We sell garden machines online and ship them by courier, fully assembled, to the customer's door. We want our own robotic lawn mower for private gardens, because bought-in models come back too often with water damage and broken shells.

1. It keeps lawns of up to 2,500 m² mown, with slopes up to 40%, inside the buried boundary wire that our customers already have.
2. It runs 2.5 hours on a charge at a mean draw of 72 W, on 36 V.
3. It cuts at least 250 mm wide. The cutting height is set from the phone, at least from 25 to 50 mm. Owners change blades by hand, without tools.
4. It complies with EN 50636-2-107. A stop control on top, lifting or tilting stops the blades within 2 seconds. It notices a bump from any side.
5. It takes a 160 N knock on the nose, and 150 N when someone carries it by the tail.
6. It lives outdoors all season and gets hosed down: IP45, sun and fallen fruit included.
7. It is at most 800 mm long, 600 mm wide and 330 mm high, and weighs at most 17 kg, so that one courier can handle the carton.
8. It uses our present dock. The dock's tongue is 110 mm wide and lies 85 to 125 mm above the ground. Two spring pins, 38 mm apart and 104 mm above the ground, reach up to 80 mm behind the mower's front and give 42 V and 3.5 A.
9. A fully charged mower still wakes after twelve months in a warehouse.
10. Its state can be read from across the garden.
11. Our returns centre can replace wheels, battery and electronics with ordinary hand tools.
12. We plan 60,000 a year. Aim for a factory cost of €400 without the dock.

---

**Slope, grip and turning**

1. **Load on the drive.** At 15 kg, a 40% slope pulls back with 15 × 9.81 × 0.371 = 55 N. I add a tenth of the load that presses on the slope, 14 N, for rolling in grass. On wheels of 126 mm radius that is 69 × 0.126 / 2 = 4.3 N·m each.
2. **Two driven rear wheels and two free casters.** Running the wheels in opposite directions turns the mower on the spot. Steered front wheels need room to turn in every corner. Four driven wheels add two gearmotors of 0.9 kg, which takes 16.8 of the 17 kg, and two more sealed shafts.
3. **Wheel drive.** Each wheel has a 30 W brushless motor with a 75:1 planetary gearbox, rated at 4.5 N·m with a peak of 10. At 39 rpm the mower does 0.51 m/s. The 12 mm shaft runs in two 6001 bearings. At the hub it is 8.1 mm across its flats, and 10 N·m gives at most 16 × 10,000 / (π × 8.1³) = 96 MPa. Hardened 420 steel yields in shear above 500 MPa, so it carries that easily, even if the sharp shoulder triples the stress.
4. **Battery in front.** The 1.2 kg pack lies 264 mm ahead of the axle. Compared with a place over the axle, it moves the centre of gravity 1.2 × 264 / 15 = 21 mm forward, which keeps more load on the casters on a climb.

**A shell that feels, over a room that stays dry**

5. **Floating hood over a sealed chassis.** A fixed shell with a pressure strip is simpler, but it feels only where the strip runs and never notices lifting. A loose hood feels both, and the openings around it need no seal.
6. **Four hollow rubber posts.** Together they give about 12 N/mm. A 160 N knock uses up the 10 mm of float at 120 N, and the posts then meet the rims of their caps. A steel pin in each post lets the hood rise 8 mm.
7. **Sensing through the lid.** Four magnets in the hood pass over Hall sensors under the lid, one near each corner. The lid needs no hole for them.
8. **Tub and lid.** A 4 mm foam cord is squeezed to 2.7 mm by 16 screws, 80 to 110 mm apart. Both pieces are glass-filled PP. Glass-filled PA6 would also do, but it costs more and takes up water, so the cost aim keeps it for the loaded pieces.

**Small blades on a motor that rises**

9. **Three swinging blades on a disc.** A rigid steel bar of 250 × 40 × 2 mm weighs 157 g and carries 32 J at a tip speed of 35 m/s. Each of my blades weighs about 2.4 g and folds back from a stone. The circle is 280 mm. To change a blade, the owner lifts it against a spring leaf and slides it inward, until its keyhole passes the pin's head.
10. **The whole motor moves up and down.** On an arm hinged at the drive axle, 170 mm behind, 25 mm of travel would tilt a 250 mm cut by 250 × 25 / 170 = 37 mm. Instead, the motor's cup has a thread outside, and a geared ring turns round it. The lead of 7 mm on a mean radius of 43.3 mm is a slope of 1.5°, so friction holds the height without a brake.
11. **Bellows.** Rubber bellows close the gap between cup and tub over the full travel, 20 to 60 mm of cutting height.

**Stopping, showing and sleeping**

12. **Stop chain.** Two transistors in series feed the motors. The stop key opens two normally closed contacts, one for each transistor, so a broken wire also stops the mower. The bridges' gate drivers keep their own supply, so the bridges brake the disc.
13. **Display under the hood.** A hundred lamps shine through the grey ASA, which thins to 1.5 mm above them. A window would add a joint and a part that scratches.
14. **Energy.** The pack has twenty cells of 3.5 Ah, two in parallel, and holds 36 V × 7 Ah = 252 Wh. Switched off, the electronics draw 0.25 mA, or 2.2 Ah in a year.

**Leads that cross moving joints**

15. The hood's loom and the charging wires plug into sealed M12 sockets in the tub's front wall. Slotted ribs lead the looms along the tub's walls. The blade motor's lead has a slack loop for the travel, and the lid's leads are long enough for the lid to stand beside the tub.

**Making 60,000 a year**

- Hood, rear panel, ledge and wheel covers: injection-moulded ASA, coloured through, so nothing is painted.
- Frame, bumper and shield: moulded PP, which takes knocks.
- Cup, drum, bracket, disc, forks and front axle: moulded PA6-GF30.
- Height ring and pinion: acetal, which runs well on the drum and the cup.
- Casters: two identical moulded halves each, so one tool serves all four.
- Drive wheels: moulded over a sintered steel hub, with the tyre moulded on. Left and right are the same.
- Pins and shafts: headed, then ground where bearings sit. Blades: stamped, hardened and ground.
- Bought: motors, 6000 and 6001 bearings, battery, sensors, sockets, seals and screws.

**Order of assembly and repair**

1. Cutting unit into the tub: bellows, drum, cup, ring, bracket, blade motor, shield and hub.
2. Gearmotors from outside, each on a gasket, then the front axle with its casters.
3. Coil board, sockets, battery, board carrier and main board.
4. Lid with sensors, lamps and console. It is plugged in beside the tub, then screwed down.
5. Posts, disc and wheels. The finished hood goes on last, with four screws from above.

For repair, the four screws and one plug free the hood. The wheels come off with one nut each, under a cover that a snap-on ring holds.

**Verdict on each need**

- Lawn of 2,500 m²: to be tested. A charge of the new pack sweeps 0.51 × 0.28 × 12,600 s, or about 1,800 m², overlap included.
- Boundary wire: two coils across the nose; to be tested.
- Slope of 40%: torque not shown. The sum gives 4.3 of the rated 4.5 N·m, but on an estimated 15 kg and an assumed rolling drag; at the full 17 kg it is 4.9 N·m. Mass and drag must be measured before release, and the gearmotors need a higher rating if the sum then passes 4.5 N·m. The margin is thin, and in thick grass only the short peak of 10 N·m helps. Grip on wet grass is to be tested.
- Running time: 252 / 72 = 3.5 h with a new pack, and 2.8 h after it has lost a fifth. The mean draw is to be tested. Cells of 2.5 Ah would give 180 / 72 = 2.5 h when new, with no reserve for ageing. The 3.5 Ah cells are the same size, but they cost more and take longer to charge: at the dock's 3.5 A at least 2 h, against 1.4 h.
- Cut: met, 280 mm wide and 20 to 60 mm high. At 20 mm only the last turn of the cup's thread still lies in its upper guide, so steadiness there needs a test. Setting the height from the phone, over the main board's radio, is to be tested.
- Blade change by hand: to be tested. Blade and leaf take up 1.3 mm between the pin's journal and the disc. A neck of 1.6 mm would leave them 0.3 mm, so packed grass could block the lift and tempt an owner to force a sharp edge. The pin's neck is therefore 2.6 mm long and leaves 1.3 mm. The disc's boss round the pin is only 5 mm high, so that the pin still ends 3 mm below the shield. Whether 1.3 mm is enough has to be tried with packed grass.
- EN 50636-2-107 and the 2-second stop: to be tested.
- Bumps from any side and the 160 N knock: to be tested.
- Carrying by the tail: to be tested. The lever raises 150 N to 191 N on the rear pair of posts, which hangs on rubber, at about 0.3 MPa.
- IP45 and outdoor life: to be tested.
- Size: met, 725 × 525 × 294 mm. Mass: 15 kg, estimated; that it keeps to 17 kg has to be confirmed on the scales.
- Dock: met. The mouth is 124 mm wide and 51 mm high, from 81 to 132 mm above the ground, so the tongue's 110 mm and 85 to 125 mm fit in. The contacts are 38 mm apart, hang down past the pins' 104 mm to 90 mm, and lie 74 mm behind the front, within the pins' reach of 80 mm.
- Twelve months in store: met on the electronics' draw; the cells' own loss is to be tested.
- Reading the display in sunlight: to be tested.
- Repair: met with hand tools for battery and electronics, but a new battery means taking off the hood and 16 lid screws. I accept that to avoid a hatch to seal. For the wheels it is to be tested: the hooks of the cover's ring catch squarely and have to be pushed free from behind.
- Cost: not costed, so the €400 stays open until pieces, tools and assembly are priced. PP for the tub, unpainted ASA, identical caster halves and shared bearing sizes serve it. The many kinds of screw and the 3.5 Ah cells do not.

design.py (build123d, millimetres) builds the pieces and their assembly, and ends with product, the parts list, where each made piece names the folder of its shop programs. Part 1 of 4:

FILE: design.py
"""Robotic lawn mower. The drive axle lies at x = 0, the nose points to -x, and the mower's left side is -y."""

import math
from functools import cache

from build123d import *


# ---------------------------------------------------------------- axes
AXLE_Z, WHEEL_R = 126, 126
CASTER_X, CASTER_Y, CASTER_R, TRAIL = -335, 116, 42.5, 28
SWIVEL_X = CASTER_X - TRAIL
DISC_X = -170
CUT_HEIGHT, CUT_LOW, CUT_HIGH, CUT_R = 50, 20, 60, 140
FLOAT, SWAY, LIFT = 10, 1, 8  # the hood's travel on its posts: fore and aft, in degrees about the rear pair (10 at the nose), and upward

# ---------------------------------------------------------------- mouldings in general
WALL, DRAFT, SEAM = 3, 1, 0.4
SCREW, PILOT, CLEAR, BOSS = 4.2, 3.3, 4.6, 8.2  # thread-forming screw for housings
SMALL_SCREW, SMALL_PILOT, SMALL_CLEAR, SMALL_BOSS = 2.9, 2.3, 3.2, 6  # and for boards
BOARD = 1.6
SIDES = (-1, 1)
ROUND = 99  # a blend that takes all the room its corner has

# ---------------------------------------------------------------- hood
SEAM_X, HOOD_FOOT = -25, 124
# x; height of the middle; crease y, z; shoulder y, z and its blend; y of the flank's foot
HOOD_ROWS = [
    (-480, 207, 116, 205, 222, 192, 9, 226),
    (-427, 223, 129, 218, 225, 201, 9, 229),
    (-356, 240, 146, 233, 228, 210, 9, 233),
    (-290, 256, 161, 245, 232, 217, 9, 238),
    (-221, 270, 177, 257, 237, 228, 11, 243),
    (-160, 281, 191, 267, 240, 242, 13, 245),
    (-100, 289, 202, 275, 242, 258, 14, 246),
    (SEAM_X, 294, 212, 283, 243, 276, 14, 246),
]
NOSE_PLAN = [(-470, 25), (-468, 60), (-460, 112), (-440, 139), (-396, 170), (-346, 200), (-312, 220), (-262, 248)]
HOOD_EDGE = [(-500, 204.5), (-462, 205.5), (-396, 211), (-330, 214), (-292, 213), (-222, HOOD_FOOT)]  # x, z of the lip over the light
BADGE_X, BADGE_D, BADGE_T = -356, 108, 1

# Stations round the nose or tail, from the middle to the right end; each is a row of x, y, z points.
# Bumper: foot, top of the lower lip, foot and head of the pillar, under and over the upper bar, inner edge of the rim
BUMPER_ROWS = [
    ((-502, 0, 54), (-503, 0, 72), (-478, 0, 78), (-475, 0, 135), (-500, 0, 139), (-501, 0, 156), (-493, 0, 157.5)),
    ((-499, 64, 54), (-500, 64, 72), (-476, 62, 78), (-473, 62, 135), (-497, 64, 139), (-498, 64, 156), (-490, 63, 157.5)),
    ((-492, 110, 53), (-494, 110, 72), (-472, 100, 79), (-470, 100, 135), (-491, 108, 139), (-492, 110, 156), (-484, 108, 157.5)),
    ((-482, 136, 53), (-485, 138, 73), (-466, 120, 81), (-466, 117, 131), (-483, 133, 139), (-484, 139, 156), (-477, 135, 158)),
    ((-467, 156, 52), (-471, 160, 76), (-456, 136, 84), (-458, 132, 110), (-470, 153, 139), (-470, 161, 155), (-464, 155, 158.5)),
    ((-442, 176, 52), (-445, 182, 83), (-441, 156, 90), (-442, 155, 97), (-446, 175, 127), (-445, 181, 145), (-440, 174, 151.5)),
    ((-404, 200, 52), (-406, 206, 88), (-405, 202, 94), (-405, 202, 100), (-405, 205, 111), (-404, 208, 126), (-400, 201, 133.5)),
    ((-360, 222, 52), (-361, 228, 85), (-361, 228.8, 92), (-361, 229.5, 99), (-361, 230.2, 106), (-361, 231.5, 118), (-358, 224, 123.5)),
    ((-308, 241, 54), (-309, 245, 85), (-309, 245.8, 92), (-309, 246.5, 99), (-309, 247.3, 106), (-309, 248.5, 119), (-307, 240.5, 123.5)),
    ((-228, 254, 56), (-228, 256.6, 85), (-228, 257, 92), (-228, 257.4, 99), (-228, 258, 108), (-228, 258.8, 125), (-227, 244.5, 128)),
    ((-154, 262, 59), (-154, 262.3, 85), (-154, 262.4, 92), (-154, 262.5, 99), (-154, 262.5, 108), (-154, 262.5, 128), (-163, 247, 130)),
]
BUMPER_BLENDS, BUMPER_WALL = (3, 1.5, 1.5, 3, 3), 3.4
MOUTH_Y, MOUTH_Z, CHEEK_X = 62, (81, 132), -442
# inner edge of the grey ledge, and head of the wall that carries band and light
BAND_ROWS = [
    ((-466, 0, 161), (-464, 0, 226)),
    ((-463, 60, 161), (-461.5, 60, 226)),
    ((-458, 100, 161), (-456.5, 100, 226)),
    ((-451, 121, 162), (-449, 121, 226)),
    ((-438, 136, 164), (-436, 136, 226)),
    ((-412, 156, 166), (-410, 155, 226)),
    ((-381, 179, 156), (-378, 175, 226)),
    ((-344, 205, 136), (-339, 197, 226)),
    ((-302, 227, 127), (-299, 217, 226)),
    ((-226, 238.5, 129), (-226, 233, 226)),
]
LEDGE_T, TAPE = 2.5, 0.1
LIGHT_EDGE = [(-506, 188.5), (-306, 198.5), (-240, 118)]  # x, z of the seam under the light
LIGHT_RISE = (LIGHT_EDGE[1][1] - LIGHT_EDGE[0][1]) / (LIGHT_EDGE[1][0] - LIGHT_EDGE[0][0])
LIGHT_TOP = 216
LENS_Y = (10.5, 20)  # half width of the centre lens, below and above
LAMPS_OVER_SEAM, LAMPS_SIZE = 4.5, (3.5, 8)  # the sealed LED strip behind the light guides
SONAR_X, SONAR_Y, SONAR_Z, SONAR_D, SONAR_FACE, SONAR_SEAT = -461.5, 81, 176, 23, 17, 11

# Rear panel: window's flange, edge and chamfer; crown; shoulder; lower edge
REAR_ROWS = [
    ((121, 0, 265), (122.5, 0, 276), (136, 0, 279), (163, 0, 272), (186, 0, 260), (196, 0, 208)),
    ((117, 55, 265), (118.5, 55, 276), (132, 57, 279), (160, 65, 272), (183, 72, 260), (193, 74, 208)),
    ((108, 91, 265), (109.5, 91.5, 276), (123, 96, 279), (152, 120, 272), (176, 142, 259), (186, 150, 208)),
    ((103, 104, 265), (104.3, 104.7, 276), (117, 112, 279), (143, 147, 272), (169, 182, 258), (181, 198, 206)),
    ((97, 113, 265), (98, 114, 276), (108, 124, 280), (131, 166, 274), (156, 207, 257), (173, 229, 190)),
    ((87, 119, 265), (87.7, 120.2, 277), (94, 133, 281), (108, 178, 276), (124, 222, 265), (136, 240, 195)),
    ((55, 133, 266), (55.5, 134.4, 279), (61, 147, 283.5), (66, 193, 281), (72, 235, 273), (75, 244, 200)),
    ((15, 148, 268), (15.5, 149.4, 281), (19, 163, 285.5), (20, 204, 283), (21, 241, 276), (22, 245, 200)),
    tuple((SEAM_X + SEAM, y, z) for y, z in ((160, 270), (161.4, 282), (175, 286.4), (212, 283), (243, 276), (245, 200))),
]
REAR_BLENDS = (1.2, 2, 14, 10)

# The frame across the mower: y; blend of the tail's corners; outline from the front leg over the arch and down the tail.
FRAME_LOW, FRAME_WALL = 50, 3.6
ARCH_BASE = [(-162, FRAME_LOW), (-159.5, 169), (-115, 241), (-39.5, 274), (40, 274), (115, 247)]
ARCH_SEAT = [*ARCH_BASE, (160, 210), (178, 167), (182, 135), (183.5, 108), (185, 86), (186, FRAME_LOW)]
FRAME_ROWS = [
    (0, 2, *ARCH_BASE, (186, 226), (200, 179), (211, 174), (213, 164), (220, 157), (222, FRAME_LOW)),
    (75, 2, *ARCH_BASE, (183, 226), (197, 179), (207, 174), (209, 164), (216, 157), (218, FRAME_LOW)),
    (150, 2, *ARCH_BASE, (176, 226), (188, 179), (197, 174), (199, 163), (206, 155), (208, FRAME_LOW)),
    (195, 4, *ARCH_BASE, (170, 222), (180, 178), (190, 169), (192, 140), (198, 124), (200, FRAME_LOW)),
    (218, 16, *ARCH_BASE, (162, 212), (179, 172), (186, 150), (188, 116), (191.5, 92), (193, FRAME_LOW)),
    (232, 45, *ARCH_SEAT),
    (241, 50, (-161, FRAME_LOW), (-158.5, 169), (-114, 240), (-39, 273.6), (39.5, 273.6), (114, 246), (157, 208), (175, 165), (178, 133), (179, 108), (180, 86), (181, FRAME_LOW)),
    (250, 50, (-156, FRAME_LOW), (-153.5, 167), (-112, 238), (-38.5, 272.5), (39, 272.5), (112, 244), (153, 205), (170, 163), (172.5, 131), (173.1, 108), (173.7, 86), (174.5, FRAME_LOW)),
    (256, 50, (-151.5, FRAME_LOW), (-149, 166), (-110, 236), (-38, 271.5), (38.5, 271.5), (110, 243), (150, 203), (166.5, 161), (169, 130), (169.6, 108), (170.2, 86), (171, FRAME_LOW)),
    (258, 50, (-149.5, FRAME_LOW), (-147, 165), (-108.5, 234.5), (-37.5, 269.5), (38, 269.5), (108.5, 241.5), (148, 202), (164.5, 160), (167, 130), (167.6, 108), (168.2, 86), (169, FRAME_LOW)),
]
FRAME_TAPER, FRAME_LEAN = 0.02, 0.015  # the frame narrows toward the tail and the top, mm a mm
ARCH_OPENING = [(-220, 59), (-142, 59), (-139, 164), (-101, 227), (-36, 260), (36, 260), (102, 228), (143, 165), (148, 76), (260, 76), (260, 0), (-220, 0)]
FRAME_OPENING = [(-200, 193), (134, 193), (154, 124), (155, 40)]

# What holds the hood's pieces together
TAB_W, TAB_T = 14, 2.5
BAND_SCREWS = [(x, y, LIGHT_EDGE[0][1] + (x - LIGHT_EDGE[0][0]) * LIGHT_RISE) for x, y in ((-450, 0), (-439, -106), (-439, 106), (-370, -166), (-370, 166))]
EAR_X, EAR_Y, EAR_Z, EAR_ROOT = -458.5, 84, 118, 157.5
HOOD_SCREWS = [(-95, s * 206, 256) for s in SIDES]
REAR_SCREWS = [(x, s * y, z) for s in SIDES for x, y, z in ((82, 206, 262), (166, 90, 240))]
LEG_X, LEG_Y, LEG_Z = -169, 249.5, 65
SPLITTER_X, SPLITTER_Z, SPLITTER_SIZE, SPLITTER_HOLES = -428, 204, (16, 40, 12), 54
POST_SEATS = [(x, s * y, 235) for x, y in ((-313, 157), (104, 176)) for s in SIDES]  # under the four screw heads
RUBBER_D, RUBBER_BORE, RUBBER_FOOT, FOOT_FITTED, RUBBER_NECK = 30, 22.4, (42, 3), 2.5, (16, 12)
PIN_D, PIN_HEAD, PIN_SQUARE, POST_THREAD, BUSH_FLANGE = 12, (16, 3), 8.4, 6, (21, 2.5)
CAP_WALL, CAP_TOP, CAP_Z, CAP_SCREWS = 2.5, 220, 196, 66
WELL_D, CELL, CELL_X, CELL_DEPTH = 14, 50, -385, 5
FEELERS = [(x, s * y) for x, y in ((-222, 116), (125, 84)) for s in SIDES]  # a magnet over a Hall sensor near each corner of the hood
FEELER_D, FEELER_Z, MAGNET = 10, 242, (6, 3)

# ---------------------------------------------------------------- chassis
TUB_PLAN, TUB_CORNER, TUB_DRAFT = [(-395, 72), (-335, 72), (-255, 155), (40, 155), (150, 118)], 22, 1.5
FLOOR_Z, WELL_Z, WELL_X, RIM_Z = 112, 66, (-52, -6), 178
FLANGE, TONGUE, CORD, CORD_FITTED = 14.5, 4, 4, 2.7
RIM_SCREWS = [(x, s * y) for s in SIDES for x, y in ((-404.5, 40), (-326, 95), (-268, 153), (-165, 164.5), (-62, 164.5), (48, 161), (138, 131), (159.5, 50))]
LID_PROFILE = [(-420, 192), (-335, 192), (-262, 240), (134, 240), (170, 195)]
LID_Z = LID_PROFILE[2][1]
INLETS, INLET_Y, INLET_Z, INLET_D, PLUG_SIZE = ("Charge", "Hood"), 18, 156, 16, (15, 28)  # sealed sockets in the tub's front wall
PLUG_WAY = (12, 24)  # openings in the lid under the console and the matrix, which their plugs pass
LOOM_D, WIRE_D, WIRE_PITCH = 4, 2.4, 3.2
COMB_X, COMB_Z, LOOM_Y, WIRES_Y = (-236, -130), 163, 128, 138  # slotted ribs lead the looms along the tub's walls
COMB_Y = LOOM_Y - 6
VENT, VENT_HOLE = (-50, 112), 12
BRIDGE_SCREWS = [(x, s * 48) for x in (-378, -346) for s in SIDES]
BRIDGE_PLAN, BRIDGE_LOW = [(-426, 36), (-392, 40), (SWIVEL_X - 13.5, CASTER_Y), (SWIVEL_X + 13.5, CASTER_Y), (-334, 40)], 98
CONTACT_X, CONTACT_Y, CONTACT_W, CONTACT_T, CONTACT_DROP, CONTACT_BEND = -413, 19, 16, 0.8, 22, 2.4
BATTERY_X, BATTERY_SIZE, PAD_SIZE, PAD_FITTED = -264, (46, 204, 74), (36, 190, 3), 2  # ahead of the cutting unit, where it keeps the nose down on a climb
TRAY_Z, TRAY_PLAN = 156, [(-82, 106), (134, 106)]
TRAY_FEET = [(x, s * 91, z) for x, z in ((-68, FLOOR_Z + 16), (120, WELL_Z + 16)) for s in SIDES]
MAIN_X, MAIN_Z, MAIN_SIZE = 26, 168, (150, 176)
MAIN_HOLES = [(x, y) for x in (-69, 69) for y in (-82, 0, 82)]
MODEM_X, MODEM_SIZE = -65, (26, 70, 13)
COIL_X, COIL_Z, COIL_SIZE, COIL_HOLES = -362, 134, (32, 116), 56
MATRIX_X, MATRIX_Z, MATRIX_CELLS, MATRIX_PITCH, BAFFLE_TOP = -152, LID_Z + 8, 10, 12, (259.5, 278)
WINDOW_WALL = 1.5  # the hood is of a translucent grey ASA, which passes about a tenth of the light at this wall over the matrix
MATRIX_SIZE, MATRIX_HOLES = (124, 144), [(sx * 52, sy * 67) for sx in SIDES for sy in SIDES]
COVER_SIZE, COVER_WALL, COVER_SCREWS = (132, 174), 2, [(MATRIX_X + x, math.copysign(78, y)) for x, y in MATRIX_HOLES]
HALL_HOLES = 20
# where the sockets stand on their boards
MAIN_SOCKETS = {"battery": (66, -22), "charge": (66, 24), "left wheel": (-64, -48), "right wheel": (-64, 56), "blade": (-64, 16), "height": (-42, 80), "coils": (-45, -80),
                "modem": (22, -68), "hood": (6, 80), "matrix": (-29, -80), "keypad": (-3, -80), "feeler 1": (22, -80), "feeler 2": (28, 80), "feeler 3": (38, -80), "feeler 4": (44, 80)}
COIL_SOCKET, MATRIX_SOCKET, KEYPAD_SOCKETS = (10, 0), (48, 0), {"main": (46, -45), "speaker": (54, 0), "rain": (54, 36)}

# ---------------------------------------------------------------- console
CONSOLE_PLAN, CONSOLE_Z, CONSOLE_WALL = [(-20, 149), (97, 109), (116, 36)], 264, 2.5
BIG_KEY, BIG_KEY_H = [(12, 60), (12, 119), (50, 103), (50, 57)], 5
SMALL_KEY, SMALL_KEY_X, SMALL_KEY_PITCH, SMALL_KEY_H = (28, 29), 29, 34, 3
STRIP_X, STRIP_SIZE = -2, (4, 246)
SLITS, RAIN_PIN = [(67, -49, 41), (75, -49, 49)], (67, 48)
KEYPAD_Z, KEYPAD_PLAN = CONSOLE_Z - CONSOLE_WALL - 4.5, [(-6, 136), (63, 112)]
KEY_SCREW, KEY_PILOT, KEY_CLEAR, KEY_BOSS = 2.2, 1.75, 2.5, 4.8  # these screws draw the keypad board against the console; their bosses stand round the keys' flanges and locate them
KEYPAD_HOLES = [(x, s * y) for x, y in ((7, 20), (7, 60), (7, 100), (22, 120), (55, 96), (55, 58), (55, 20)) for s in SIDES] + [(25, -54)]  # the last one between stop key and mat
KEY_FLANGE, KEY_RIDGE = (2.4, 4), (1, 1.2)  # width and height of the keys' flange, and of the sealing ridge on it
CONSOLE_SCREWS = [(x, s * y) for x, y in ((-11.5, 45), (-11.5, 134), (70, 106), (102, 40)) for s in SIDES]
SPEAKER_X, SPEAKER_D = 81, 28
GASKET_T, GASKET_FITTED, FOAM_T, FOAM_FITTED, STOP_CONTACTS = 1.5, 1.2, 3, 2, 12

# ---------------------------------------------------------------- drive wheels; along the axle, from the mower's middle
TYRE_IN, TYRE_OUT, TREAD_R, LUGS = 222, 255, 119, 20
RIM_R, RIM_FACE, DISH_R = 114, 252, 92
RING_R, RING_FACE, HOOK_W, BARB = (97.5, 103.5), 256.5, 12, 0.7
COVER_PROFILE = [(0, 261), (22, 261), (62, 259.5), (95, 254), (99.5, 254)]
POCKETS, POCKET, POCKET_FLOOR = 5, [(-7, 20), (7, 20), (22, 64), (12.5, 86), (-12.5, 86), (-22, 64)], 247
HUB_IN, HUB_OUT, HUB_HEXAGON, HUB_SPIGOT = 224, 241, 22, 16
SHAFT_D, SHAFT_FLATS, SEAT_D, SEAT_FLATS, SHAFT_THREAD, SHAFT_END = 12, 10, 10, 8.2, (8, 1.25), 255
FLATS_UNDER, SEAT_UNDER = 0.1, 0.03  # the shaft's undersize across both pairs of flats and on the hub's seat
# the drive behind the wheel
MOTOR_END, GEAR_IN, GEAR_FACE, MOTOR_D, GEAR_D, GEAR_SCREWS, WHEEL_RATIO = 50, 104, 162, 48, 52, 44, 75
PAD_Y, PAD_BORE, PAD_SCREWS, HOUSING_END, HOUSING_FLANGE = 166, 56, 54, 218, 68
WHEEL_BEARING, WHEEL_BEARINGS, SEAL, WAVE_WASHER = (12, 28, 8), (170, 201), (12, 24, 6), (22, 27.5, 0.8)

# ---------------------------------------------------------------- casters
CASTER_W, CASTER_DISH, AXLE_D, FORK_Y, FORK_T, FORK_TOP = 46, 27, 8, 29, 4, 95
CASTER_SCREW_R = 17
SPINDLE_D, SPINDLE_FOOT, CASTER_BEARING, CASTER_BEARINGS = 10, 90, (10, 26, 8), (103, 121)

# ---------------------------------------------------------------- cutting unit, at the height drawn
CUP_R, CUP_LOW, CUP_TOP, KEY_W = 42, CUT_HEIGHT + 26, 217, 4
LEAD, THREAD_DEPTH, THREAD_W, FLANK, THREAD_START, THREAD_TURNS = 7, 2.6, 3.2, 20, 156, 8
GUIDE_LOW, GUIDE_TOP, GUIDE_LAND, GUIDE_PLAY, DRUM_TOP, RING_H = 95, 120, 10, 0.3, 167, 12
COLLAR_H, COLLAR_T, CLAMP_BAND, SHIELD_SCREW_R = 7.5, 2.2, (0.6, 5), 35
OPENING_R, DRUM_SCREW_R, LIP_T = 60, 74, 2
BEAD_R, BEAD_D = 63.5, 2.8  # the bellows' sealing bead, between tub and drum
MODULE, RING_TEETH, PINION_TEETH, GEAR_LOW, GEAR_W, PINION_HUB = 1.5, 80, 18, 169, 8, 13
PINION_Y = MODULE * (RING_TEETH + PINION_TEETH) / 2
BRACKET_Z, BRACKET_LEG, LIFT_MOTOR, LIFT_SCREWS = 183.5, 16, (25, 47), 17
CURBS, CURB_D, CURB_H, CURB_PLAY, CURB_SLOT, CURB_LEAD_IN = 3, 20.3, 2.5, 0.1, 1, (0.5, 0.7)  # slotted curbs on the drum locate the bracket's legs
BLADE_MOTOR, BLADE_MOTOR_SCREWS, MOTOR_SHAFT, DISC_SHAFT = (57, 64), 38, 12, 8
O_RING, O_RING_GROOVE = (50, 2), (2.6, 1.5)
DISC_R, DISC_SEAT, DISC_SCREWS, SHIELD_R, SHIELD_RIB = 124, CUT_HEIGHT + 12, 32, 148, CUT_HEIGHT + 40
BLADES, PIVOT_R, BLADE_SIZE, LEAF_T, LEAF_ROOT, LEAF_W, LEAF_PRELOAD = 3, 113, (36, 18, 0.7), 0.6, (66, 76), 16, 0.25
PIVOT_HEAD, PIVOT_JOURNAL, PIVOT_NECK, PIVOT_COLLAR, PIVOT_THREAD = (9, 1.5), (6, 1.3), (4, 2.6), (10, 2), (5, 0.8)  # the neck leaves room to lift blade and leaf over packed grass


# ================================================================ helpers for flowing shapes
def eased(rows, steps=3):
    """Three rows to each span, on curves that pass through the given ones and never overshoot them."""
    spans = [math.dist(a, b) for a, b in zip(rows, rows[1:])]
    rates = [[(v - u) / h for u, v in zip(a, b)] for a, b, h in zip(rows, rows[1:], spans)]
    slopes = [rates[0]]
    for before, after, g, h in zip(rates, rates[1:], spans, spans[1:]):
        slopes.append([3 * (g + h) / ((2 * h + g) / p + (h + 2 * g) / q) if p * q > 0 else 0 for p, q in zip(before, after)])
    slopes.append(rates[-1])
    out = []
    for k, h in enumerate(spans):
        for t in (i / steps for i in range(steps)):
            out.append([(1 + 2 * t) * (1 - t) ** 2 * a + t * (1 - t) ** 2 * h * p + t * t * (3 - 2 * t) * b + t * t * (t - 1) * h * q
                        for a, b, p, q in zip(rows[k], rows[k + 1], slopes[k], slopes[k + 1])])
    return out + [list(rows[-1])]


def curves(points, blends):
    """The lines and blends of a closed outline, as Bezier poles. A corner is rounded from so far before it to so far after it; 0 leaves it sharp."""
    points, corners, poles = [Vector(p) for p in points], [], []
    for k, (p, blend) in enumerate(zip(points, blends)):
        ways = [points[k - 1] - p, points[(k + 1) % len(points)] - p]
        corners.append([p + way * (0.5 if blend == ROUND else min(blend / way.length, 0.45)) for way in ways])
    for k, (p, blend) in enumerate(zip(points, blends)):
        following = (k + 1) % len(points)
        if blend:
            poles.append([corners[k][0], p, corners[k][1]])
        if not blend == blends[following] == ROUND:
            poles.append([corners[k][1], corners[following][0]])
    return poles


def outline(points, blends):
    return Wire([Edge.make_bezier(*poles) if len(poles) > 2 else Edge.make_line(*poles) for poles in curves(points, blends)])


def flowing(sections):
    """A loft through sections (points, blends), three to a span, between two flat ends."""
    rings, faces = [curves(*section) for section in sections], [Face(outline(*sections[k])) for k in (0, -1)]
    for k in range(0, len(rings) - 1, 3):
        for patch in zip(*rings[k:k + 4]):
            net = [[a, (b * 18 - a * 5 - c * 9 + d * 2) / 6, (c * 18 - d * 5 - b * 9 + a * 2) / 6, d] for a, b, c, d in zip(*patch)]
            faces.append(Face.make_bezier_surface(net))
    return Solid(Shell(faces))


def inset(points, by):
    """A flat polygon with each side moved inward."""
    points = [Vector(*p) for p in points]
    turn = math.copysign(1, sum(a.cross(b).Z for a, b in zip(points, points[1:] + points[:1])))
    normals = [Vector(0, 0, turn).cross(b - a).normalized() for a, b in zip(points, points[1:] + points[:1])]
    moved = [p + (normals[k - 1] + normals[k]) * (by / (1 + normals[k - 1].dot(normals[k]))) for k, p in enumerate(points)]
    return [(p.X, p.Y) for p in moved]


def both_sides(half):
    """A plan outline from its right half."""
    return [(x, -y) for x, y in reversed(half) if y] + list(half)


def across(profile, blends=0, grow=0, reach=300):
    """A side profile (x, z), drawn right across the mower."""
    blends = blends if isinstance(blends, list) else [blends] * len(profile)
    return Solid.extrude(Face(outline([(x, -reach, z) for x, z in inset(profile, -grow)], blends)), (0, 2 * reach, 0))


def upright(plan, blends, z0, z1, shrink0=0, shrink1=0):
    """A plan outline drawn from z0 to z1, and moved inward so far at each."""
    blends = blends if isinstance(blends, list) else [blends] * len(plan)
    rings = [outline([(x, y, z) for x, y in inset(plan, by)], blends) for z, by in ((z0, shrink0), (z1, shrink1))]
    return Solid.make_loft(rings, ruled=True) if shrink0 != shrink1 else Solid.extrude(Face(rings[0]), (0, 0, z1 - z0))


def lean(height, angle=DRAFT):
    return abs(height) * math.tan(math.radians(angle))


def post(x, y, tip, root, d, angle=DRAFT):
    """An upright round boss, d across at its tip and thicker toward its root."""
    way = Plane((x, y, tip), z_dir=(0, 0, root - tip))
    return Solid.make_cone(d / 2, d / 2 + lean(root - tip, angle), abs(root - tip), way) if angle else Solid.make_cylinder(d / 2, abs(root - tip), way)


def pin(x, y, z0, z1, d):
    return post(x, y, z0, z1, d, 0)


def cored(x, y, mouth, bottom, d):
    """A cored hole, d across at its mouth, with half a degree of draft."""
    return post(x, y, bottom, mouth, d - 2 * lean(mouth - bottom, 0.55), 0.55)


def boss(x, y, tip, root, d=BOSS, pilot=PILOT):
    return post(x, y, tip, root, d) - cored(x, y, tip, root, pilot)


def cup(x, y, seat, rim, d, grow=0):
    """The room for a screw's head and its driver, from the seat toward the rim; grown, it is the wall round that room."""
    return post(x, y, seat - math.copysign(grow, rim - seat), rim, d + 2 * grow)


def rib(a, b, tip, root, t, angle=0.6):
    """An upright rib from a to b in plan, t thick at its tip."""
    side = (Vector(*b) - Vector(*a)).normalized().cross(Vector(0, 0, t / 2))
    plan = [tuple(p)[:2] for p in (Vector(*a) - side, Vector(*b) - side, Vector(*b) + side, Vector(*a) + side)]
    return upright(plan, 0, tip, root, 0, -lean(root - tip, angle))


def block(x0, x1, y0, y1, z0, z1):
    return Solid.make_box(abs(x1 - x0), abs(y1 - y0), abs(z1 - z0), Plane((min(x0, x1), min(y0, y1), min(z0, z1))))


def polar(r, angle):
    return r * math.cos(math.radians(angle)), r * math.sin(math.radians(angle))


def circle_of(r, count, start=0):
    return [polar(r, start + 360 * k / count) for k in range(count)]


def turned(profile, blends=0):
    """A profile (r, z), revolved about z."""
    blends = blends if isinstance(blends, list) else [blends] * len(profile)
    return Solid.revolve(Face(outline([(r, 0, z) for r, z in profile], blends)), 360, Axis.Z)


ALONG_X = Plane((0, 0, 0), (0, 1, 0), (1, 0, 0)).location  # lays an upright feature along x: its x, y, z become y, z, x


def rails(rows):
    """Stations from the left end round the middle to the right end."""
    whole = [[(x, -y, z) for x, y, z in row] for row in reversed(rows[1:])] + list(rows)
    fine = eased([[v for p in row for v in p] for row in whole])
    return [[Vector(*row[k:k + 3]) for k in range(0, len(row), 3)] for row in fine]


def behind(grid, depth):
    """The stations of a skin, moved square to it into its wall."""
    out = []
    for i, row in enumerate(grid):
        along = [b - a for a, b in zip(grid[max(i - 1, 0)], grid[min(i + 1, len(grid) - 1)])]
        moved = []
        for j, p in enumerate(row):
            normals = [along[j].cross(row[k + 1] - row[k]).normalized() for k in (max(j - 1, 0), min(j, len(row) - 2))]
            moved.append(p + (normals[0] + normals[1]) * (depth / max(1 + normals[0].dot(normals[1]), 0.6)))
        out.append(moved)
    return out


def strip(sections, blends):
    """A loft through closed sections, whose first and last are laid into their upright planes."""
    sections = [list(s) for s in sections]
    for end, inner in ((0, 1), (-1, -2)):
        a, b = max(((p, q) for p in sections[end] for q in sections[end]), key=lambda pair: math.hypot(*tuple(pair[0] - pair[1])[:2]))
        normal = (b - a).cross(Vector(0, 0, 1)).normalized()
        sections[end] = [p + (q - p) * ((a - p).dot(normal) / (q - p).dot(normal)) for p, q in zip(sections[end], sections[inner])]
    return flowing([(s, blends) for s in sections])


def wall_strip(grid, blends, wall):
    """A wall of even thickness behind a skin of stations."""
    return strip([a + b[::-1] for a, b in zip(grid, behind(grid, wall))], [0, *blends, 0, 0, *blends[::-1], 0])


def backing(grid, blends, wall, way, far, exits=(0.05, 0.05)):
    """All that lies behind the middle of a wall, along "x" or "z", as far as that coordinate. exits: where it leaves the wall's two edges, as shares of the wall."""
    sections = []
    for skin, middle in zip(grid, behind(grid, wall / 2)):
        points = list(middle)
        for end, inner, share in zip((0, -1), (1, -2), exits):
            edge = skin[end] + (middle[end] - skin[end]) * 2 * share
            points[end] = edge + (edge - middle[inner]).normalized() * 0.6
        sections.append(points + [Vector(far, p.Y, p.Z) if way == "x" else Vector(p.X, p.Y, far) for p in (points[-1], points[0])])
    blends = [0, *blends, 0, 0, 0]
    if way == "z":
        return strip(sections, blends)
    flare = lambda row, side, k: [Vector(min(p.X + 4 * k, far), p.Y + (side * 280 - p.Y) * k / 3, p.Z) for p in row]
    sections = [flare(sections[0], -1, k) for k in (3, 2, 1)] + sections + [flare(sections[-1], 1, k) for k in (1, 2, 3)]
    return flowing([(s, blends) for s in sections])


# ================================================================ the floating hood
@cache
def hood_body(depth):
    """The hood as a solid, so far under its surface."""
    grid, blends, sections = [], [], []
    for x, top, crease_y, crease_z, shoulder_y, shoulder_z, blend, foot_y in eased(HOOD_ROWS):
        fall = top - crease_z
        half = [(crease_y * 0.3, top - fall * 0.02), (crease_y * 0.7, top - fall * 0.44), (crease_y, crease_z), (shoulder_y, shoulder_z), (foot_y, 110)]
        grid.append([Vector(x, y, z) for y, z in both_ways(half)])
        blends.append([0, blend, 3, ROUND, ROUND, ROUND, ROUND, 3, blend, 0])
    for row, moved, blend in zip(grid, behind(grid, -depth), blends):
        x = row[0].X + (depth if row is grid[-1] else 0)
        sections.append(([(x, p.Y, p.Z + (x - p.X) * 0.15 if 0 < k < len(row) - 1 else 110 - depth) for k, p in enumerate(moved)], blend))
    return flowing(sections)


def both_ways(half):
    return [(-y, z) for y, z in reversed(half)] + half


@cache
def nose_body(depth):
    """The hood's outline in plan."""
    half = [ROUND] * (len(NOSE_PLAN) - 1) + [0, 0, 0]
    return upright(both_sides([*NOSE_PLAN, (NOSE_PLAN[-1][0], 290), (40, 290)]), half[::-1] + half, 90, 310, depth - lean(120), depth + lean(100))


def under_hood(grow=0):
    return across([*HOOD_EDGE, (0, HOOD_FOOT), (0, 60), (-500, 60)], [0, ROUND, ROUND, ROUND, 16, 0, 0, 0, 0], grow)


def arch_room(grow=0):
    """What the wheel arches take from the grey panels."""
    return across(ARCH_SEAT, [0, *[ROUND] * 5, *[45] * 5, 0], SEAM + grow) - block(-300, 300, -180, 180, 0, 300)


def badge_room(play=0):
    return Solid.make_cylinder(BADGE_D / 2 + play, 40, Plane((BADGE_X + 4, 0, 222), z_dir=(-0.02, 0, 1)))


def splitter_screws():
    return [(SPLITTER_X, s * SPLITTER_HOLES / 2) for s in SIDES]


def square(side, z0, z1):
    return block(-side / 2, side / 2, -side / 2, side / 2, z0, z1)


def pin_seat(x, y, z):
    """A screw's well, and in its floor the hole that keeps a lift pin from turning."""
    return [cup(x, y, z, 300, WELL_D), Pos(x, y) * square(PIN_SQUARE + 0.2, z - 5, z + 1)]


def magnet_boss(x, y):
    return boss(x, y, FEELER_Z, 300, FEELER_D, MAGNET[0] - 1) - pin(x, y, FEELER_Z, FEELER_Z + MAGNET[1], MAGNET[0] + 0.12)


def honeycomb():
    """Ribs under the hood, clear of the matrix"""
    step, z0, z1 = CELL * math.cos(math.radians(30)), 215, 295
    centres = [(CELL_X + step * i, CELL * (j + i % 2 / 2)) for i in range(8) for j in range(-3, 4)]
    centres = [(x, y) for x, y in centres if abs(y) < min(165, 110 + (x - CELL_X) / 4) and (x < MATRIX_X - 120 or abs(y) > 108)]
    cell = circle_of(CELL / 2 / math.cos(math.radians(30)), 6)
    outer, inner = (upright(cell, 0, z0, z1, s * 0.55, s * (0.55 + lean(z1 - z0, 0.52))) for s in SIDES)
    with BuildPart() as ribs:
        add([Pos(x, y) * outer for x, y in centres])
        add([Pos(x, y) * inner for x, y in centres], mode=Mode.SUBTRACT)
        add(hood_body(WALL + CELL_DEPTH), mode=Mode.SUBTRACT)
    return ribs.part


def over_matrix(grow=0):
    half = MATRIX_CELLS * MATRIX_PITCH / 2 + 2 + grow
    return upright(both_sides([(MATRIX_X - half, half), (MATRIX_X + half, half)]), 8, 250, 300, -lean(50, 10), 0)


def make_hood():
    sky = 300
    with BuildPart() as room:
        add([hood_body(WALL) & nose_body(WALL), under_hood(), *(hood_body(WINDOW_WALL + 0.5 * k) & over_matrix(6 * k) for k in range(3))])  # the wall thins by steps
        add(honeycomb(), mode=Mode.SUBTRACT)
        add([boss(x, y, z + TAB_T, 250) for x, y, z in BAND_SCREWS] + [boss(x, y, z, sky) for x, y, z in HOOD_SCREWS], mode=Mode.SUBTRACT)
        add([boss(x, y, SPLITTER_Z, 240, SMALL_BOSS, SMALL_PILOT) for x, y in splitter_screws()], mode=Mode.SUBTRACT)
        add([magnet_boss(x, y) for x, y in FEELERS[:2]], mode=Mode.SUBTRACT)
        add([cup(*seat, sky, WELL_D, WALL) for seat in POST_SEATS[:2]], mode=Mode.SUBTRACT)
    with BuildPart() as hood:
        add(hood_body(0) & nose_body(0))
        add([room.part, arch_room()], mode=Mode.SUBTRACT)
        add(badge_room(0.3) - hood_body(BADGE_T + TAPE), mode=Mode.SUBTRACT)
        notch = upright([(BADGE_X - BADGE_D / 2 - 16, -0.6), (BADGE_X - 40, -2.5), (BADGE_X - 40, 2.5), (BADGE_X - BADGE_D / 2 - 16, 0.6)], 0, 215, 245)
        add(notch - hood_body(BADGE_T * 0.7), mode=Mode.SUBTRACT)
        for seat in POST_SEATS[:2]:
            add(pin_seat(*seat), mode=Mode.SUBTRACT)
    return hood.part


def make_badge():
    with BuildPart() as badge:
        add(badge_room() & hood_body(-0.3))
        add(hood_body(BADGE_T), mode=Mode.SUBTRACT)
    return badge.part


@cache
def rear_backing():
    return backing(rails(REAR_ROWS), REAR_BLENDS, WALL, "z", 170, (0.005, 0.02))


def make_rear_panel():
    sky = 300
    with BuildPart() as panel:
        add(wall_strip(rails(REAR_ROWS), REAR_BLENDS, WALL))
        add(arch_room(), mode=Mode.SUBTRACT)
        add([boss(x, y, z, sky) & rear_backing() for x, y, z in REAR_SCREWS])
        add([cup(*seat, sky, WELL_D, WALL) & rear_backing() for seat in POST_SEATS[2:]])
        add([magnet_boss(x, y) & rear_backing() for x, y in FEELERS[2:]])
        for seat in POST_SEATS[2:]:
            add(pin_seat(*seat), mode=Mode.SUBTRACT)
    return panel.part


@cache
def frame_body(depth):
    """The frame as a solid, so far under its surface."""
    flare, side = FRAME_ROWS[5][0], FRAME_ROWS[-1][0]
    half = [(y - depth * max(y - flare, 0) / (side - flare), blend, *(v for p in points for v in p)) for y, blend, *points in FRAME_ROWS]
    sections = []
    for y, blend, *flat in eased([(-row[0], *row[1:]) for row in reversed(half[1:])] + half):
        points = inset(list(zip(flat[::2], flat[1::2])), depth)
        points = [(x, z if 0 < j < len(points) - 1 else FRAME_LOW - depth) for j, (x, z) in enumerate(points)]
        sections.append(([(x, y * (1 - (FRAME_TAPER * x + FRAME_LEAN * (z - AXLE_Z)) / side), z) for x, z in points], [0, *[ROUND] * 5, *[blend] * 5, 0]))
    return flowing(sections)


def wheel_room(grow=0):
    return across(ARCH_OPENING, [0, 0, *[ROUND] * 6, 0, 0, 0, 0], grow)


def frame_opening(grow=0):
    return upright(both_sides(FRAME_OPENING), [ROUND, ROUND, 12, 0, 0, 12, ROUND, ROUND], 40, 290, lean(200) - grow, -lean(50) - grow)


def pedestals(grow):
    """Flat seats on the frame's sloping flange, each with room for a screw's head under it."""
    return [cup(x, y, z - WALL, z - 34, 10.5, grow) for x, y, z in HOOD_SCREWS + REAR_SCREWS]


def make_frame():
    with BuildPart() as frame:
        add(frame_body(0))
        add(pedestals(WALL))
        for s in SIDES:
            add(post(LEG_X, s * LEG_Y, LEG_Z + 14, LEG_Z, BOSS) + rib((LEG_X, s * LEG_Y), (LEG_X + 18, s * (LEG_Y - 5)), LEG_Z + 13, LEG_Z + 0.5, 2.6))
        add(frame_body(FRAME_WALL), mode=Mode.SUBTRACT)
        add(pedestals(0), mode=Mode.SUBTRACT)
        add(wheel_room(), mode=Mode.SUBTRACT)
        add(frame_opening(), mode=Mode.SUBTRACT)
        add([pin(x, y, z - 5, z + 1, CLEAR) for x, y, z in HOOD_SCREWS + REAR_SCREWS], mode=Mode.SUBTRACT)
        add([cored(LEG_X, s * LEG_Y, LEG_Z, LEG_Z + 15, PILOT) for s in SIDES], mode=Mode.SUBTRACT)
    return frame.part

def slotted_tab(x, y, z0, z1, root, width=TAB_W):
    """A flat tab along x for an upright screw, which lies in a slot that is open to the rear. It thickens toward its root, except under the head."""
    taper, end, seat = lean(x - root, 0.6), x + 6, x - 5
    with BuildPart() as tab:
        add(across([(end, z0), (end, z1), (seat, z1), (root, z1 + taper), (root, z0 - taper), (seat, z0)]))
        add(upright([(end, y - width / 2), (end, y + width / 2), (root, y + width / 2 + taper * 1.2), (root, y - width / 2 - taper * 1.2)], 0, z0 - 5, z1 + 5), mode=Mode.INTERSECT)
        with BuildSketch(Plane.XY.offset(z0 - 1)):
            with Locations((x + 10, y)):
                SlotCenterToCenter(20, CLEAR)
        extrude(amount=z1 - z0 + 2, mode=Mode.SUBTRACT)
    return tab.part


@cache
def bumper_backing():
    return backing(rails(BUMPER_ROWS), BUMPER_BLENDS, BUMPER_WALL, "x", -120)


def mouth():
    corners = [(-MOUTH_Y, MOUTH_Z[0]), (MOUTH_Y, MOUTH_Z[0]), (MOUTH_Y, MOUTH_Z[1]), (-MOUTH_Y, MOUTH_Z[1])]
    return ALONG_X * upright(corners, 2, -480, -464)


def cheek(side):
    """A side wall of the docking mouth."""
    y0, y1 = side * (MOUTH_Y + 0.5), side * (MOUTH_Y + 2.6)
    return ALONG_X * upright([(y0, MOUTH_Z[0]), (y1, MOUTH_Z[0]), (y1, MOUTH_Z[1]), (y0, MOUTH_Z[1])], 0, CHEEK_X, -480, 0, -lean(CHEEK_X + 480, 0.55))


def make_bumper():
    with BuildPart() as bumper:
        add(wall_strip(rails(BUMPER_ROWS), BUMPER_BLENDS, BUMPER_WALL))
        for s in SIDES:
            add(ALONG_X * boss(s * EAR_Y, EAR_Z, EAR_X, EAR_X - 25) & bumper_backing())
            add(cheek(s) & bumper_backing())
            add(slotted_tab(LEG_X, s * LEG_Y, LEG_Z - 2.2, LEG_Z, -330, 12).fuse(slotted_tab(LEG_X, s * (LEG_Y + 12), LEG_Z - 2.2, LEG_Z, -330, 16)) & bumper_backing())
        add(mouth(), mode=Mode.SUBTRACT)
    return bumper.part


@cache
def ledge_grid():
    """From the bumper's rim, less a seam, to the band."""
    rims = [row[-1] for row in rails(BUMPER_ROWS)][3:-3]
    return [[rim + (edge - rim).normalized() * 2 * SEAM, edge] for rim, (edge, _) in zip(rims, rails(BAND_ROWS))]


@cache
def band_grid():
    """The foot under the ledge, and the wall."""
    return [[inner + (outer - inner) * 0.75, inner, head] for (outer, inner), (_, head) in zip(behind(ledge_grid(), LEDGE_T + TAPE), rails(BAND_ROWS))]


@cache
def band_backing():
    return backing(band_grid(), (0,), WALL, "x", -190, (0.95, 0.5))


def over_light_seam(grow=0):
    return across([*LIGHT_EDGE, (-150, LIGHT_EDGE[-1][1]), (-150, 260), (-500, 260)], [0, 26, 0, 0, 0, 0], grow)


def make_ledge():
    with BuildPart() as ledge:
        add(wall_strip(ledge_grid(), (), LEDGE_T))
    return ledge.part


def tab(x, y, z0, z1):
    """A flat tab that reaches back from the front wall to an upright screw."""
    plan = [(x - 50, y - TAB_W / 2), (x + 6, y - TAB_W / 2), (x + 6, y + TAB_W / 2), (x - 50, y + TAB_W / 2)]
    return (upright(plan, [0, 4, 4, 0], z0, z1) - pin(x, y, z0, z1, CLEAR)) & band_backing()


def sonar_bore(side):
    return ALONG_X * post(side * SONAR_Y, SONAR_Z, SONAR_X - 5, SONAR_X + 20, SONAR_D - 0.2, 0.6)


def ear_hole(side):
    return ALONG_X * pin(side * EAR_Y, EAR_Z, EAR_X - 2, EAR_X + 6, CLEAR)


def ear_rib(y):
    """Braces an ear of the band against the sonar's socket."""
    back, half = SONAR_X + SONAR_SEAT, 1.2
    brace = across([(EAR_X + 1, EAR_Z - 5), (EAR_X + WALL + 1, EAR_Z - 5), (back, EAR_Z + 16), (back, EAR_ROOT), (EAR_X + 1, EAR_ROOT)], reach=half)
    return Pos(0, y, 0) * brace + (block(SONAR_X - 5, back, y - half, y + half, EAR_ROOT - 0.5, SONAR_Z - 6) & band_backing())


def make_band():
    with BuildPart() as band:
        add(wall_strip(band_grid(), (0,), WALL))
        add([tab(x, y, z - WALL, z + 2) for x, y, z in BAND_SCREWS])
        for s in SIDES:
            add(ALONG_X * post(s * SONAR_Y, SONAR_Z, SONAR_X + SONAR_SEAT, SONAR_X - 5, SONAR_D + 3.4) & band_backing())
            ear = [(x, s * EAR_Y + y) for x, y in both_sides([(EAR_X, 9), (EAR_X + WALL, 9)])]
            add(upright(ear, 0, EAR_Z - 7, EAR_ROOT, lean(7, 0.55), -lean(EAR_ROOT - EAR_Z, 0.55)))
            add(block(EAR_X - 4, EAR_X + 1, s * (EAR_Y - 9), s * (EAR_Y + 9), EAR_ROOT - 2, EAR_ROOT))
            add([ear_rib(s * EAR_Y + y) for y in (-7, 7)])
            add([sonar_bore(s), ear_hole(s)], mode=Mode.SUBTRACT)
        add(over_light_seam(), mode=Mode.SUBTRACT)
    return band.part


def lens_room(grow):
    (low, high), z = LENS_Y, BAND_SCREWS[0][2] - 1
    spread = (high - low) / 15
    return ALONG_X * upright([(-low + 3 * spread, z - 3), (low - 3 * spread, z - 3), (low + 25 * spread, z + 25), (-low - 25 * spread, z + 25)], 0, -480, -430, -grow, -grow)


def over_tab(x, y, z):
    """The room above a tab, which the mould's cavity half fills."""
    return upright([(x + a, y + b) for a, b in both_sides([(-50, TAB_W / 2 + 0.5), (8, TAB_W / 2 + 0.5)])], 0, z - 3, z + 30, 0, -1)


@cache
def light_bar():
    """Both light guides and the lens between them, as one."""
    with BuildPart() as bar:
        add(wall_strip([row[1:] for row in band_grid()], (), WALL))
        add([tab(x, y, z - 3, z + TAB_T) for x, y, z in BAND_SCREWS])
        heads = [foot + (head - foot) * ((LIGHT_TOP - foot.Z) / (head.Z - foot.Z)) for _, foot, head in band_grid()]
        plumb = wall_strip([[Vector(p.X + 0.6, p.Y * 0.997, 180), p] for p in heads], (), WALL + 0.1) & band_backing()
        add([plumb & over_tab(*screw) for screw in BAND_SCREWS])  # a pad fills the lean of the wall over each tab
        add(over_light_seam(), mode=Mode.INTERSECT)
        add(under_hood(-0.2), mode=Mode.INTERSECT)
    return bar.part


def make_right_light_guide():
    with BuildPart() as guide:
        add(light_bar())
        add([lens_room(SEAM / 2), block(-500, -150, -300, 1, 100, 250)], mode=Mode.SUBTRACT)
    return guide.part


def make_left_light_guide():
    with BuildPart() as guide:
        add(make_right_light_guide())
        mirror(about=Plane.XZ, mode=Mode.REPLACE)
    return guide.part


def make_centre_lens():
    with BuildPart() as lens:
        add(light_bar())
        add(lens_room(-SEAM / 2), mode=Mode.INTERSECT)
        add(block(-480, -460, -0.5, 0.5, 170, 220) & wall_strip(behind([row[1:] for row in band_grid()], -1), (), 1.4), mode=Mode.SUBTRACT)  # the line down its middle
    return lens.part


def make_light_strip():
    """Stuck behind the light guides and the lens, from one tail round the nose to the other."""
    thick, high = LAMPS_SIZE
    with BuildPart() as lamps:
        add(wall_strip(behind([row[1:] for row in band_grid()], WALL + TAPE), (), thick))
        add(over_light_seam(-LAMPS_OVER_SEAM), mode=Mode.INTERSECT)
        add([over_light_seam(-LAMPS_OVER_SEAM - high), block(-300, -100, -300, 300, 100, HOOD_FOOT + 14)], mode=Mode.SUBTRACT)
    return lamps.part


def make_splitter():
    """The moulded joint of the hood's loom, where the leads of the light strip and the sonars branch off."""
    long, wide, high = SPLITTER_SIZE
    with BuildPart() as splitter:
        with BuildSketch():
            RectangleRounded(long, SPLITTER_HOLES + 10, 4)
            with GridLocations(0, SPLITTER_HOLES, 1, 2):
                Circle(SMALL_CLEAR / 2, mode=Mode.SUBTRACT)
        extrude(amount=-2)
        with BuildSketch():
            RectangleRounded(long, wide, 3)
        extrude(amount=-high)
    return splitter.part


def make_sonar_sleeve():
    with BuildPart() as sleeve:
        outer, inner = SONAR_D / 2 + 0.15, SONAR_FACE / 2 - 0.15
        add(turned([(inner, 0), (outer - 0.8, 0), (outer, 0.8), (outer, SONAR_SEAT), (outer + 1.8, SONAR_SEAT), (outer + 1.8, SONAR_SEAT + 2), (inner, SONAR_SEAT + 2)]))
    return sleeve.part


def make_sonar():
    with BuildPart() as head:
        r, back = SONAR_FACE / 2, SONAR_SEAT + 2
        add(turned([(0, 0), (r - 0.6, 0), (r, 0.6), (r, back), (r + 2, back), (r + 2, back + 8), (4, back + 8), (4, back + 13), (0, back + 13)]))
    return head.part


# ================================================================ the sealed chassis
def tub_prism(depth, z0, z1, slope=0):
    """The chassis' plan, so far inside the outer face of the tub's wall at the rim; slope: how it narrows away from the rim, in degrees."""
    return upright(both_sides(TUB_PLAN), TUB_CORNER - 0.4 * depth, z0, z1, depth + lean(z0 - RIM_Z, slope), depth + lean(z1 - RIM_Z, slope))


def tub_body(depth):
    profile = [(-430, FLOOR_Z), (WELL_X[0], FLOOR_Z), (WELL_X[1], WELL_Z), (180, WELL_Z), (180, 220), (-430, 220)]
    return tub_prism(depth, 50, RIM_Z + TONGUE + depth, TUB_DRAFT) & across(profile, [0, 8, 8, 0, 0, 0], -depth)


def axle_frame(side):
    """Lays a piece's z along the drive axle, pointing out of that side, and its y upright."""
    return Pos(0, 0, AXLE_Z) * Rot(0, 0, 90 + 90 * side) * Rot(90, 0, 0)


def pad_screws():
    return [(sx * PAD_SCREWS / 2, sy * PAD_SCREWS / 2) for sx in SIDES for sy in SIDES]


def drum_screws():
    return [(DISC_X + x, y) for x, y in circle_of(DRUM_SCREW_R, 4, 45)]


def front_wall(depth, z):
    """The x of the tub's front wall at a height, so far under its outer face."""
    top = RIM_Z + TONGUE + depth
    return TUB_PLAN[0][0] + depth + (lean(RIM_Z - 50, TUB_DRAFT) * (top - z) + lean(top - RIM_Z, TUB_DRAFT) * (z - 50)) / (top - 50)


INLET_WALL = front_wall(WALL, INLET_Z) - front_wall(0, INLET_Z)
INLET_TILT = math.degrees(math.atan(front_wall(0, INLET_Z - 1) - front_wall(0, INLET_Z)))


def inlet_frame(side):
    """Lays a piece's z square to the tub's front wall, pointing out of it."""
    return Pos(front_wall(0, INLET_Z), side * INLET_Y, INLET_Z) * Rot(0, -90 - INLET_TILT, 0)


def inlet_hole(side, grow=0):
    return ALONG_X * pin(side * INLET_Y, INLET_Z, TUB_PLAN[0][0] - 30, TUB_PLAN[0][0] + 8, INLET_D + 0.4 + grow)


def comb(x, side):
    """A rib on the tub's wall, with a slot that grips a loom and one for the two charging wires or the battery's lead."""
    slots = [(LOOM_Y, LOOM_D), (WIRES_Y, WIRE_PITCH + WIRE_D)]
    rooms = [upright([(x + a, side * y + b) for a, b in both_sides([(-3, w / 2), (3, w / 2)])], 0, COMB_Z - LOOM_D / 2, COMB_Z + 7, 0, -0.1) for y, w in slots]
    return rib((x, side * COMB_Y), (x, side * 160), COMB_Z + 6, FLOOR_Z, 1.6).cut(*rooms)


def make_tub():
    floor, stop = FLOOR_Z + WALL, SHIELD_RIB + CUT_HIGH - CUT_HEIGHT
    with BuildPart() as room:
        add(tub_body(WALL))
        for x, y, z in TRAY_FEET:
            add(boss(x, y, z, z - 13.5), mode=Mode.SUBTRACT)
        add([post(x, y, floor + 11, FLOOR_Z, BOSS) for x, y in BRIDGE_SCREWS], mode=Mode.SUBTRACT)
        add([boss(COIL_X, s * COIL_HOLES / 2, COIL_Z, FLOOR_Z, SMALL_BOSS, SMALL_PILOT) for s in SIDES], mode=Mode.SUBTRACT)
        add([post(x, y, floor + LIP_T, FLOOR_Z, BOSS) for x, y in drum_screws()], mode=Mode.SUBTRACT)
        thick, long, _ = BATTERY_SIZE
        cradle = [BATTERY_X + s * (thick / 2 + 1.5) for s in SIDES]
        add([rib((x, -reach), (x, reach), floor + 16, FLOOR_Z, 2) for x, reach in zip(cradle, (TUB_PLAN[2][1], COMB_Y - 4))], mode=Mode.SUBTRACT)  # the battery's cradle
        for s in SIDES:
            add(rib((BATTERY_X - 15, s * (long / 2 + 1.5)), (BATTERY_X + 15, s * (long / 2 + 1.5)), floor + 16, FLOOR_Z, 2), mode=Mode.SUBTRACT)
            add(rib((cradle[1], s * 100), (-84, s * 100), floor + 10, FLOOR_Z, 2), mode=Mode.SUBTRACT)
            add([comb(x, s) for x in COMB_X], mode=Mode.SUBTRACT)
    with BuildPart() as tub:
        add(tub_body(0))
        add(tub_prism(-FLANGE, RIM_Z - WALL, RIM_Z))
        add([post(x, y, RIM_Z - 15, RIM_Z - 1, BOSS) for x, y in RIM_SCREWS])
        add([post(x, y, stop, floor - 1, BOSS) for x, y in drum_screws()])
        add(post(DISC_X, 0, stop + 1, floor - 1, 2 * BEAD_R + 2) - post(DISC_X, 0, floor - 1, stop + 1, 2 * BEAD_R - 2.4))  # a collar keeps the floor flat under the bellows' bead
        add([rib((DISC_X + x, y), screw, stop + 1.5, floor - 1, 2.4) for (x, y), screw in zip(circle_of(BEAD_R, 4, 45), drum_screws())])
        for s in SIDES:  # the gearmotors' pads
            add(axle_frame(s) * post(0, 0, PAD_Y - GASKET_FITTED, 148, PAD_BORE + 7))
            add([axle_frame(s) * post(x, y, PAD_Y, 148, BOSS) for x, y in pad_screws()])
        add(room.part, mode=Mode.SUBTRACT)
        for s in SIDES:
            add(axle_frame(s) * cored(0, 0, PAD_Y, 140, PAD_BORE + 0.4), mode=Mode.SUBTRACT)
            add(inlet_hole(s), mode=Mode.SUBTRACT)
            add([axle_frame(s) * cored(x, y, PAD_Y, PAD_Y - 12, PILOT) for x, y in pad_screws()], mode=Mode.SUBTRACT)
        add([cored(x, y, RIM_Z, RIM_Z - 16, PILOT) for x, y in RIM_SCREWS], mode=Mode.SUBTRACT)
        add([cored(x, y, FLOOR_Z, floor + 9, PILOT) for x, y in BRIDGE_SCREWS], mode=Mode.SUBTRACT)
        add([cored(x, y, floor + LIP_T, FLOOR_Z - 10, PILOT) for x, y in drum_screws()], mode=Mode.SUBTRACT)
        add(pin(DISC_X, 0, FLOOR_Z - 1, floor + 1, 2 * OPENING_R), mode=Mode.SUBTRACT)
    return tub.part


def make_rim_seal():
    """A square sponge cord, joined to a ring. Tongue and groove squeeze it by a third."""
    z = RIM_Z + TONGUE - (CORD - CORD_FITTED) / 2
    with BuildPart() as seal:
        add(tub_prism((WALL - CORD) / 2, z, z + CORD))
        add(tub_prism((WALL + CORD) / 2, z - 1, z + CORD + 1), mode=Mode.SUBTRACT)
    return seal.part


def lid_body(depth):
    return tub_prism(4 + depth, RIM_Z + 2 - depth, 250, 2.5) & across([*LID_PROFILE, (170, 150), (-420, 150)], [0, 10, 10, 2, 0, 0, 0], -depth)


EAR_TOP = RIM_Z + WALL
POST_TOP = POST_SEATS[0][2] - WALL
NECK_Z = POST_TOP - RUBBER_NECK[1]
EAR_PLAN, EAR_RIBS = [(-40, 8), (-16, 25), (16, 25), (40, 8)], (27, 14)


def cap_screws():
    return [(x + s * CAP_SCREWS / 2, y) for x, y, _ in POST_SEATS for s in SIDES]


def make_rubber_post():
    """A hollow column of 50 Shore A that bends to every side, at about 3 N/mm, and brings the hood back to the middle."""
    (foot, thick), r, bore, neck = RUBBER_FOOT, RUBBER_D / 2, RUBBER_BORE / 2, RUBBER_NECK[0] / 2
    top = EAR_TOP + thick
    with BuildPart() as column:
        add(turned([(bore + 0.2, EAR_TOP), (foot / 2, EAR_TOP), (foot / 2, top), (r + 0.2, top), (r - 0.2, NECK_Z), (r - 3.5, POST_TOP), (neck, POST_TOP), (neck, NECK_Z), (bore - 0.2, NECK_Z)]))
    return column.part


def make_post():
    """The stiff head of a rubber post: a flanged bush in its neck, which guides a lift pin."""
    (flange, thick), bore, r = BUSH_FLANGE, PIN_D / 2 + 0.1, RUBBER_NECK[0] / 2 + 0.3
    low, top = NECK_Z - thick, POST_TOP - 1
    with BuildPart() as bush:
        add(turned([(bore + 0.5, low), (flange / 2, low), (flange / 2, NECK_Z), (r, NECK_Z), (r - 0.1, top - 0.6), (r - 0.7, top), (bore, top), (bore + 0.13, low + 0.5)]))
    return bush.part


PIN_L = POST_TOP - (NECK_Z - BUSH_FLANGE[1] - LIFT)
PIN_END = PIN_L + WALL


def make_lift_pin():
    """Its square neck passes the hood's floor, so that the screw tightens on steel. Its head ends the lift."""
    across_head, high = PIN_HEAD
    with BuildPart() as lift_pin:
        add(turned([(0, -high), (across_head / 2, -high), (across_head / 2, 0), (PIN_D / 2, 0), (PIN_D / 2, PIN_L), (0, PIN_L)]))
        add(square(PIN_SQUARE, PIN_L, PIN_END))
        add([pin(0, 0, PIN_END, PIN_END - 12, POST_THREAD), pin(0, 0, PIN_END, PIN_END - 15, 5)], mode=Mode.SUBTRACT)
    return lift_pin.part


CAP_R, CAP_LOW = RUBBER_D / 2 + FLOAT - 0.2, EAR_TOP + FOOT_FITTED


def make_post_cap():
    """Clamps the foot of a rubber post. At the end of the float the post's rubber meets its rim, and cushions the stop."""
    floor, slope = CAP_LOW + WALL, lean(CAP_TOP - CAP_LOW)
    with BuildPart() as cap:
        add(turned([(0, CAP_LOW), (CAP_R + CAP_WALL - 0.2, CAP_LOW), (CAP_R + CAP_WALL + 0.1, CAP_Z), (CAP_R + CAP_WALL - 0.3, CAP_TOP), (0, CAP_TOP)]))
        with BuildSketch(Plane.XY.offset(CAP_Z)):
            SlotCenterToCenter(CAP_SCREWS, 11)
            with GridLocations(CAP_SCREWS, 0, 2, 1):
                Circle(CLEAR / 2, mode=Mode.SUBTRACT)
        extrude(amount=WALL)
        r = RUBBER_D / 2 + 0.4
        add(turned([(0, CAP_LOW), (r, CAP_LOW), (r, floor - 1), (r + 1, floor), (CAP_R - slope, floor), (CAP_R, CAP_TOP), (0, CAP_TOP)]), mode=Mode.SUBTRACT)
        add([pin(x, y, CAP_LOW, floor, 3) for x, y in circle_of(CAP_R - 2.4, 6, 30)], mode=Mode.SUBTRACT)  # drains
    return cap.part


HALLS = [Pos(x, y) * Rot(0, 0, 90 * (x > 0)) for x, y in FEELERS]


def hall_screws():
    return [tuple((at * Pos(s * HALL_HOLES / 2, 0)).position)[:2] for at in HALLS for s in SIDES]
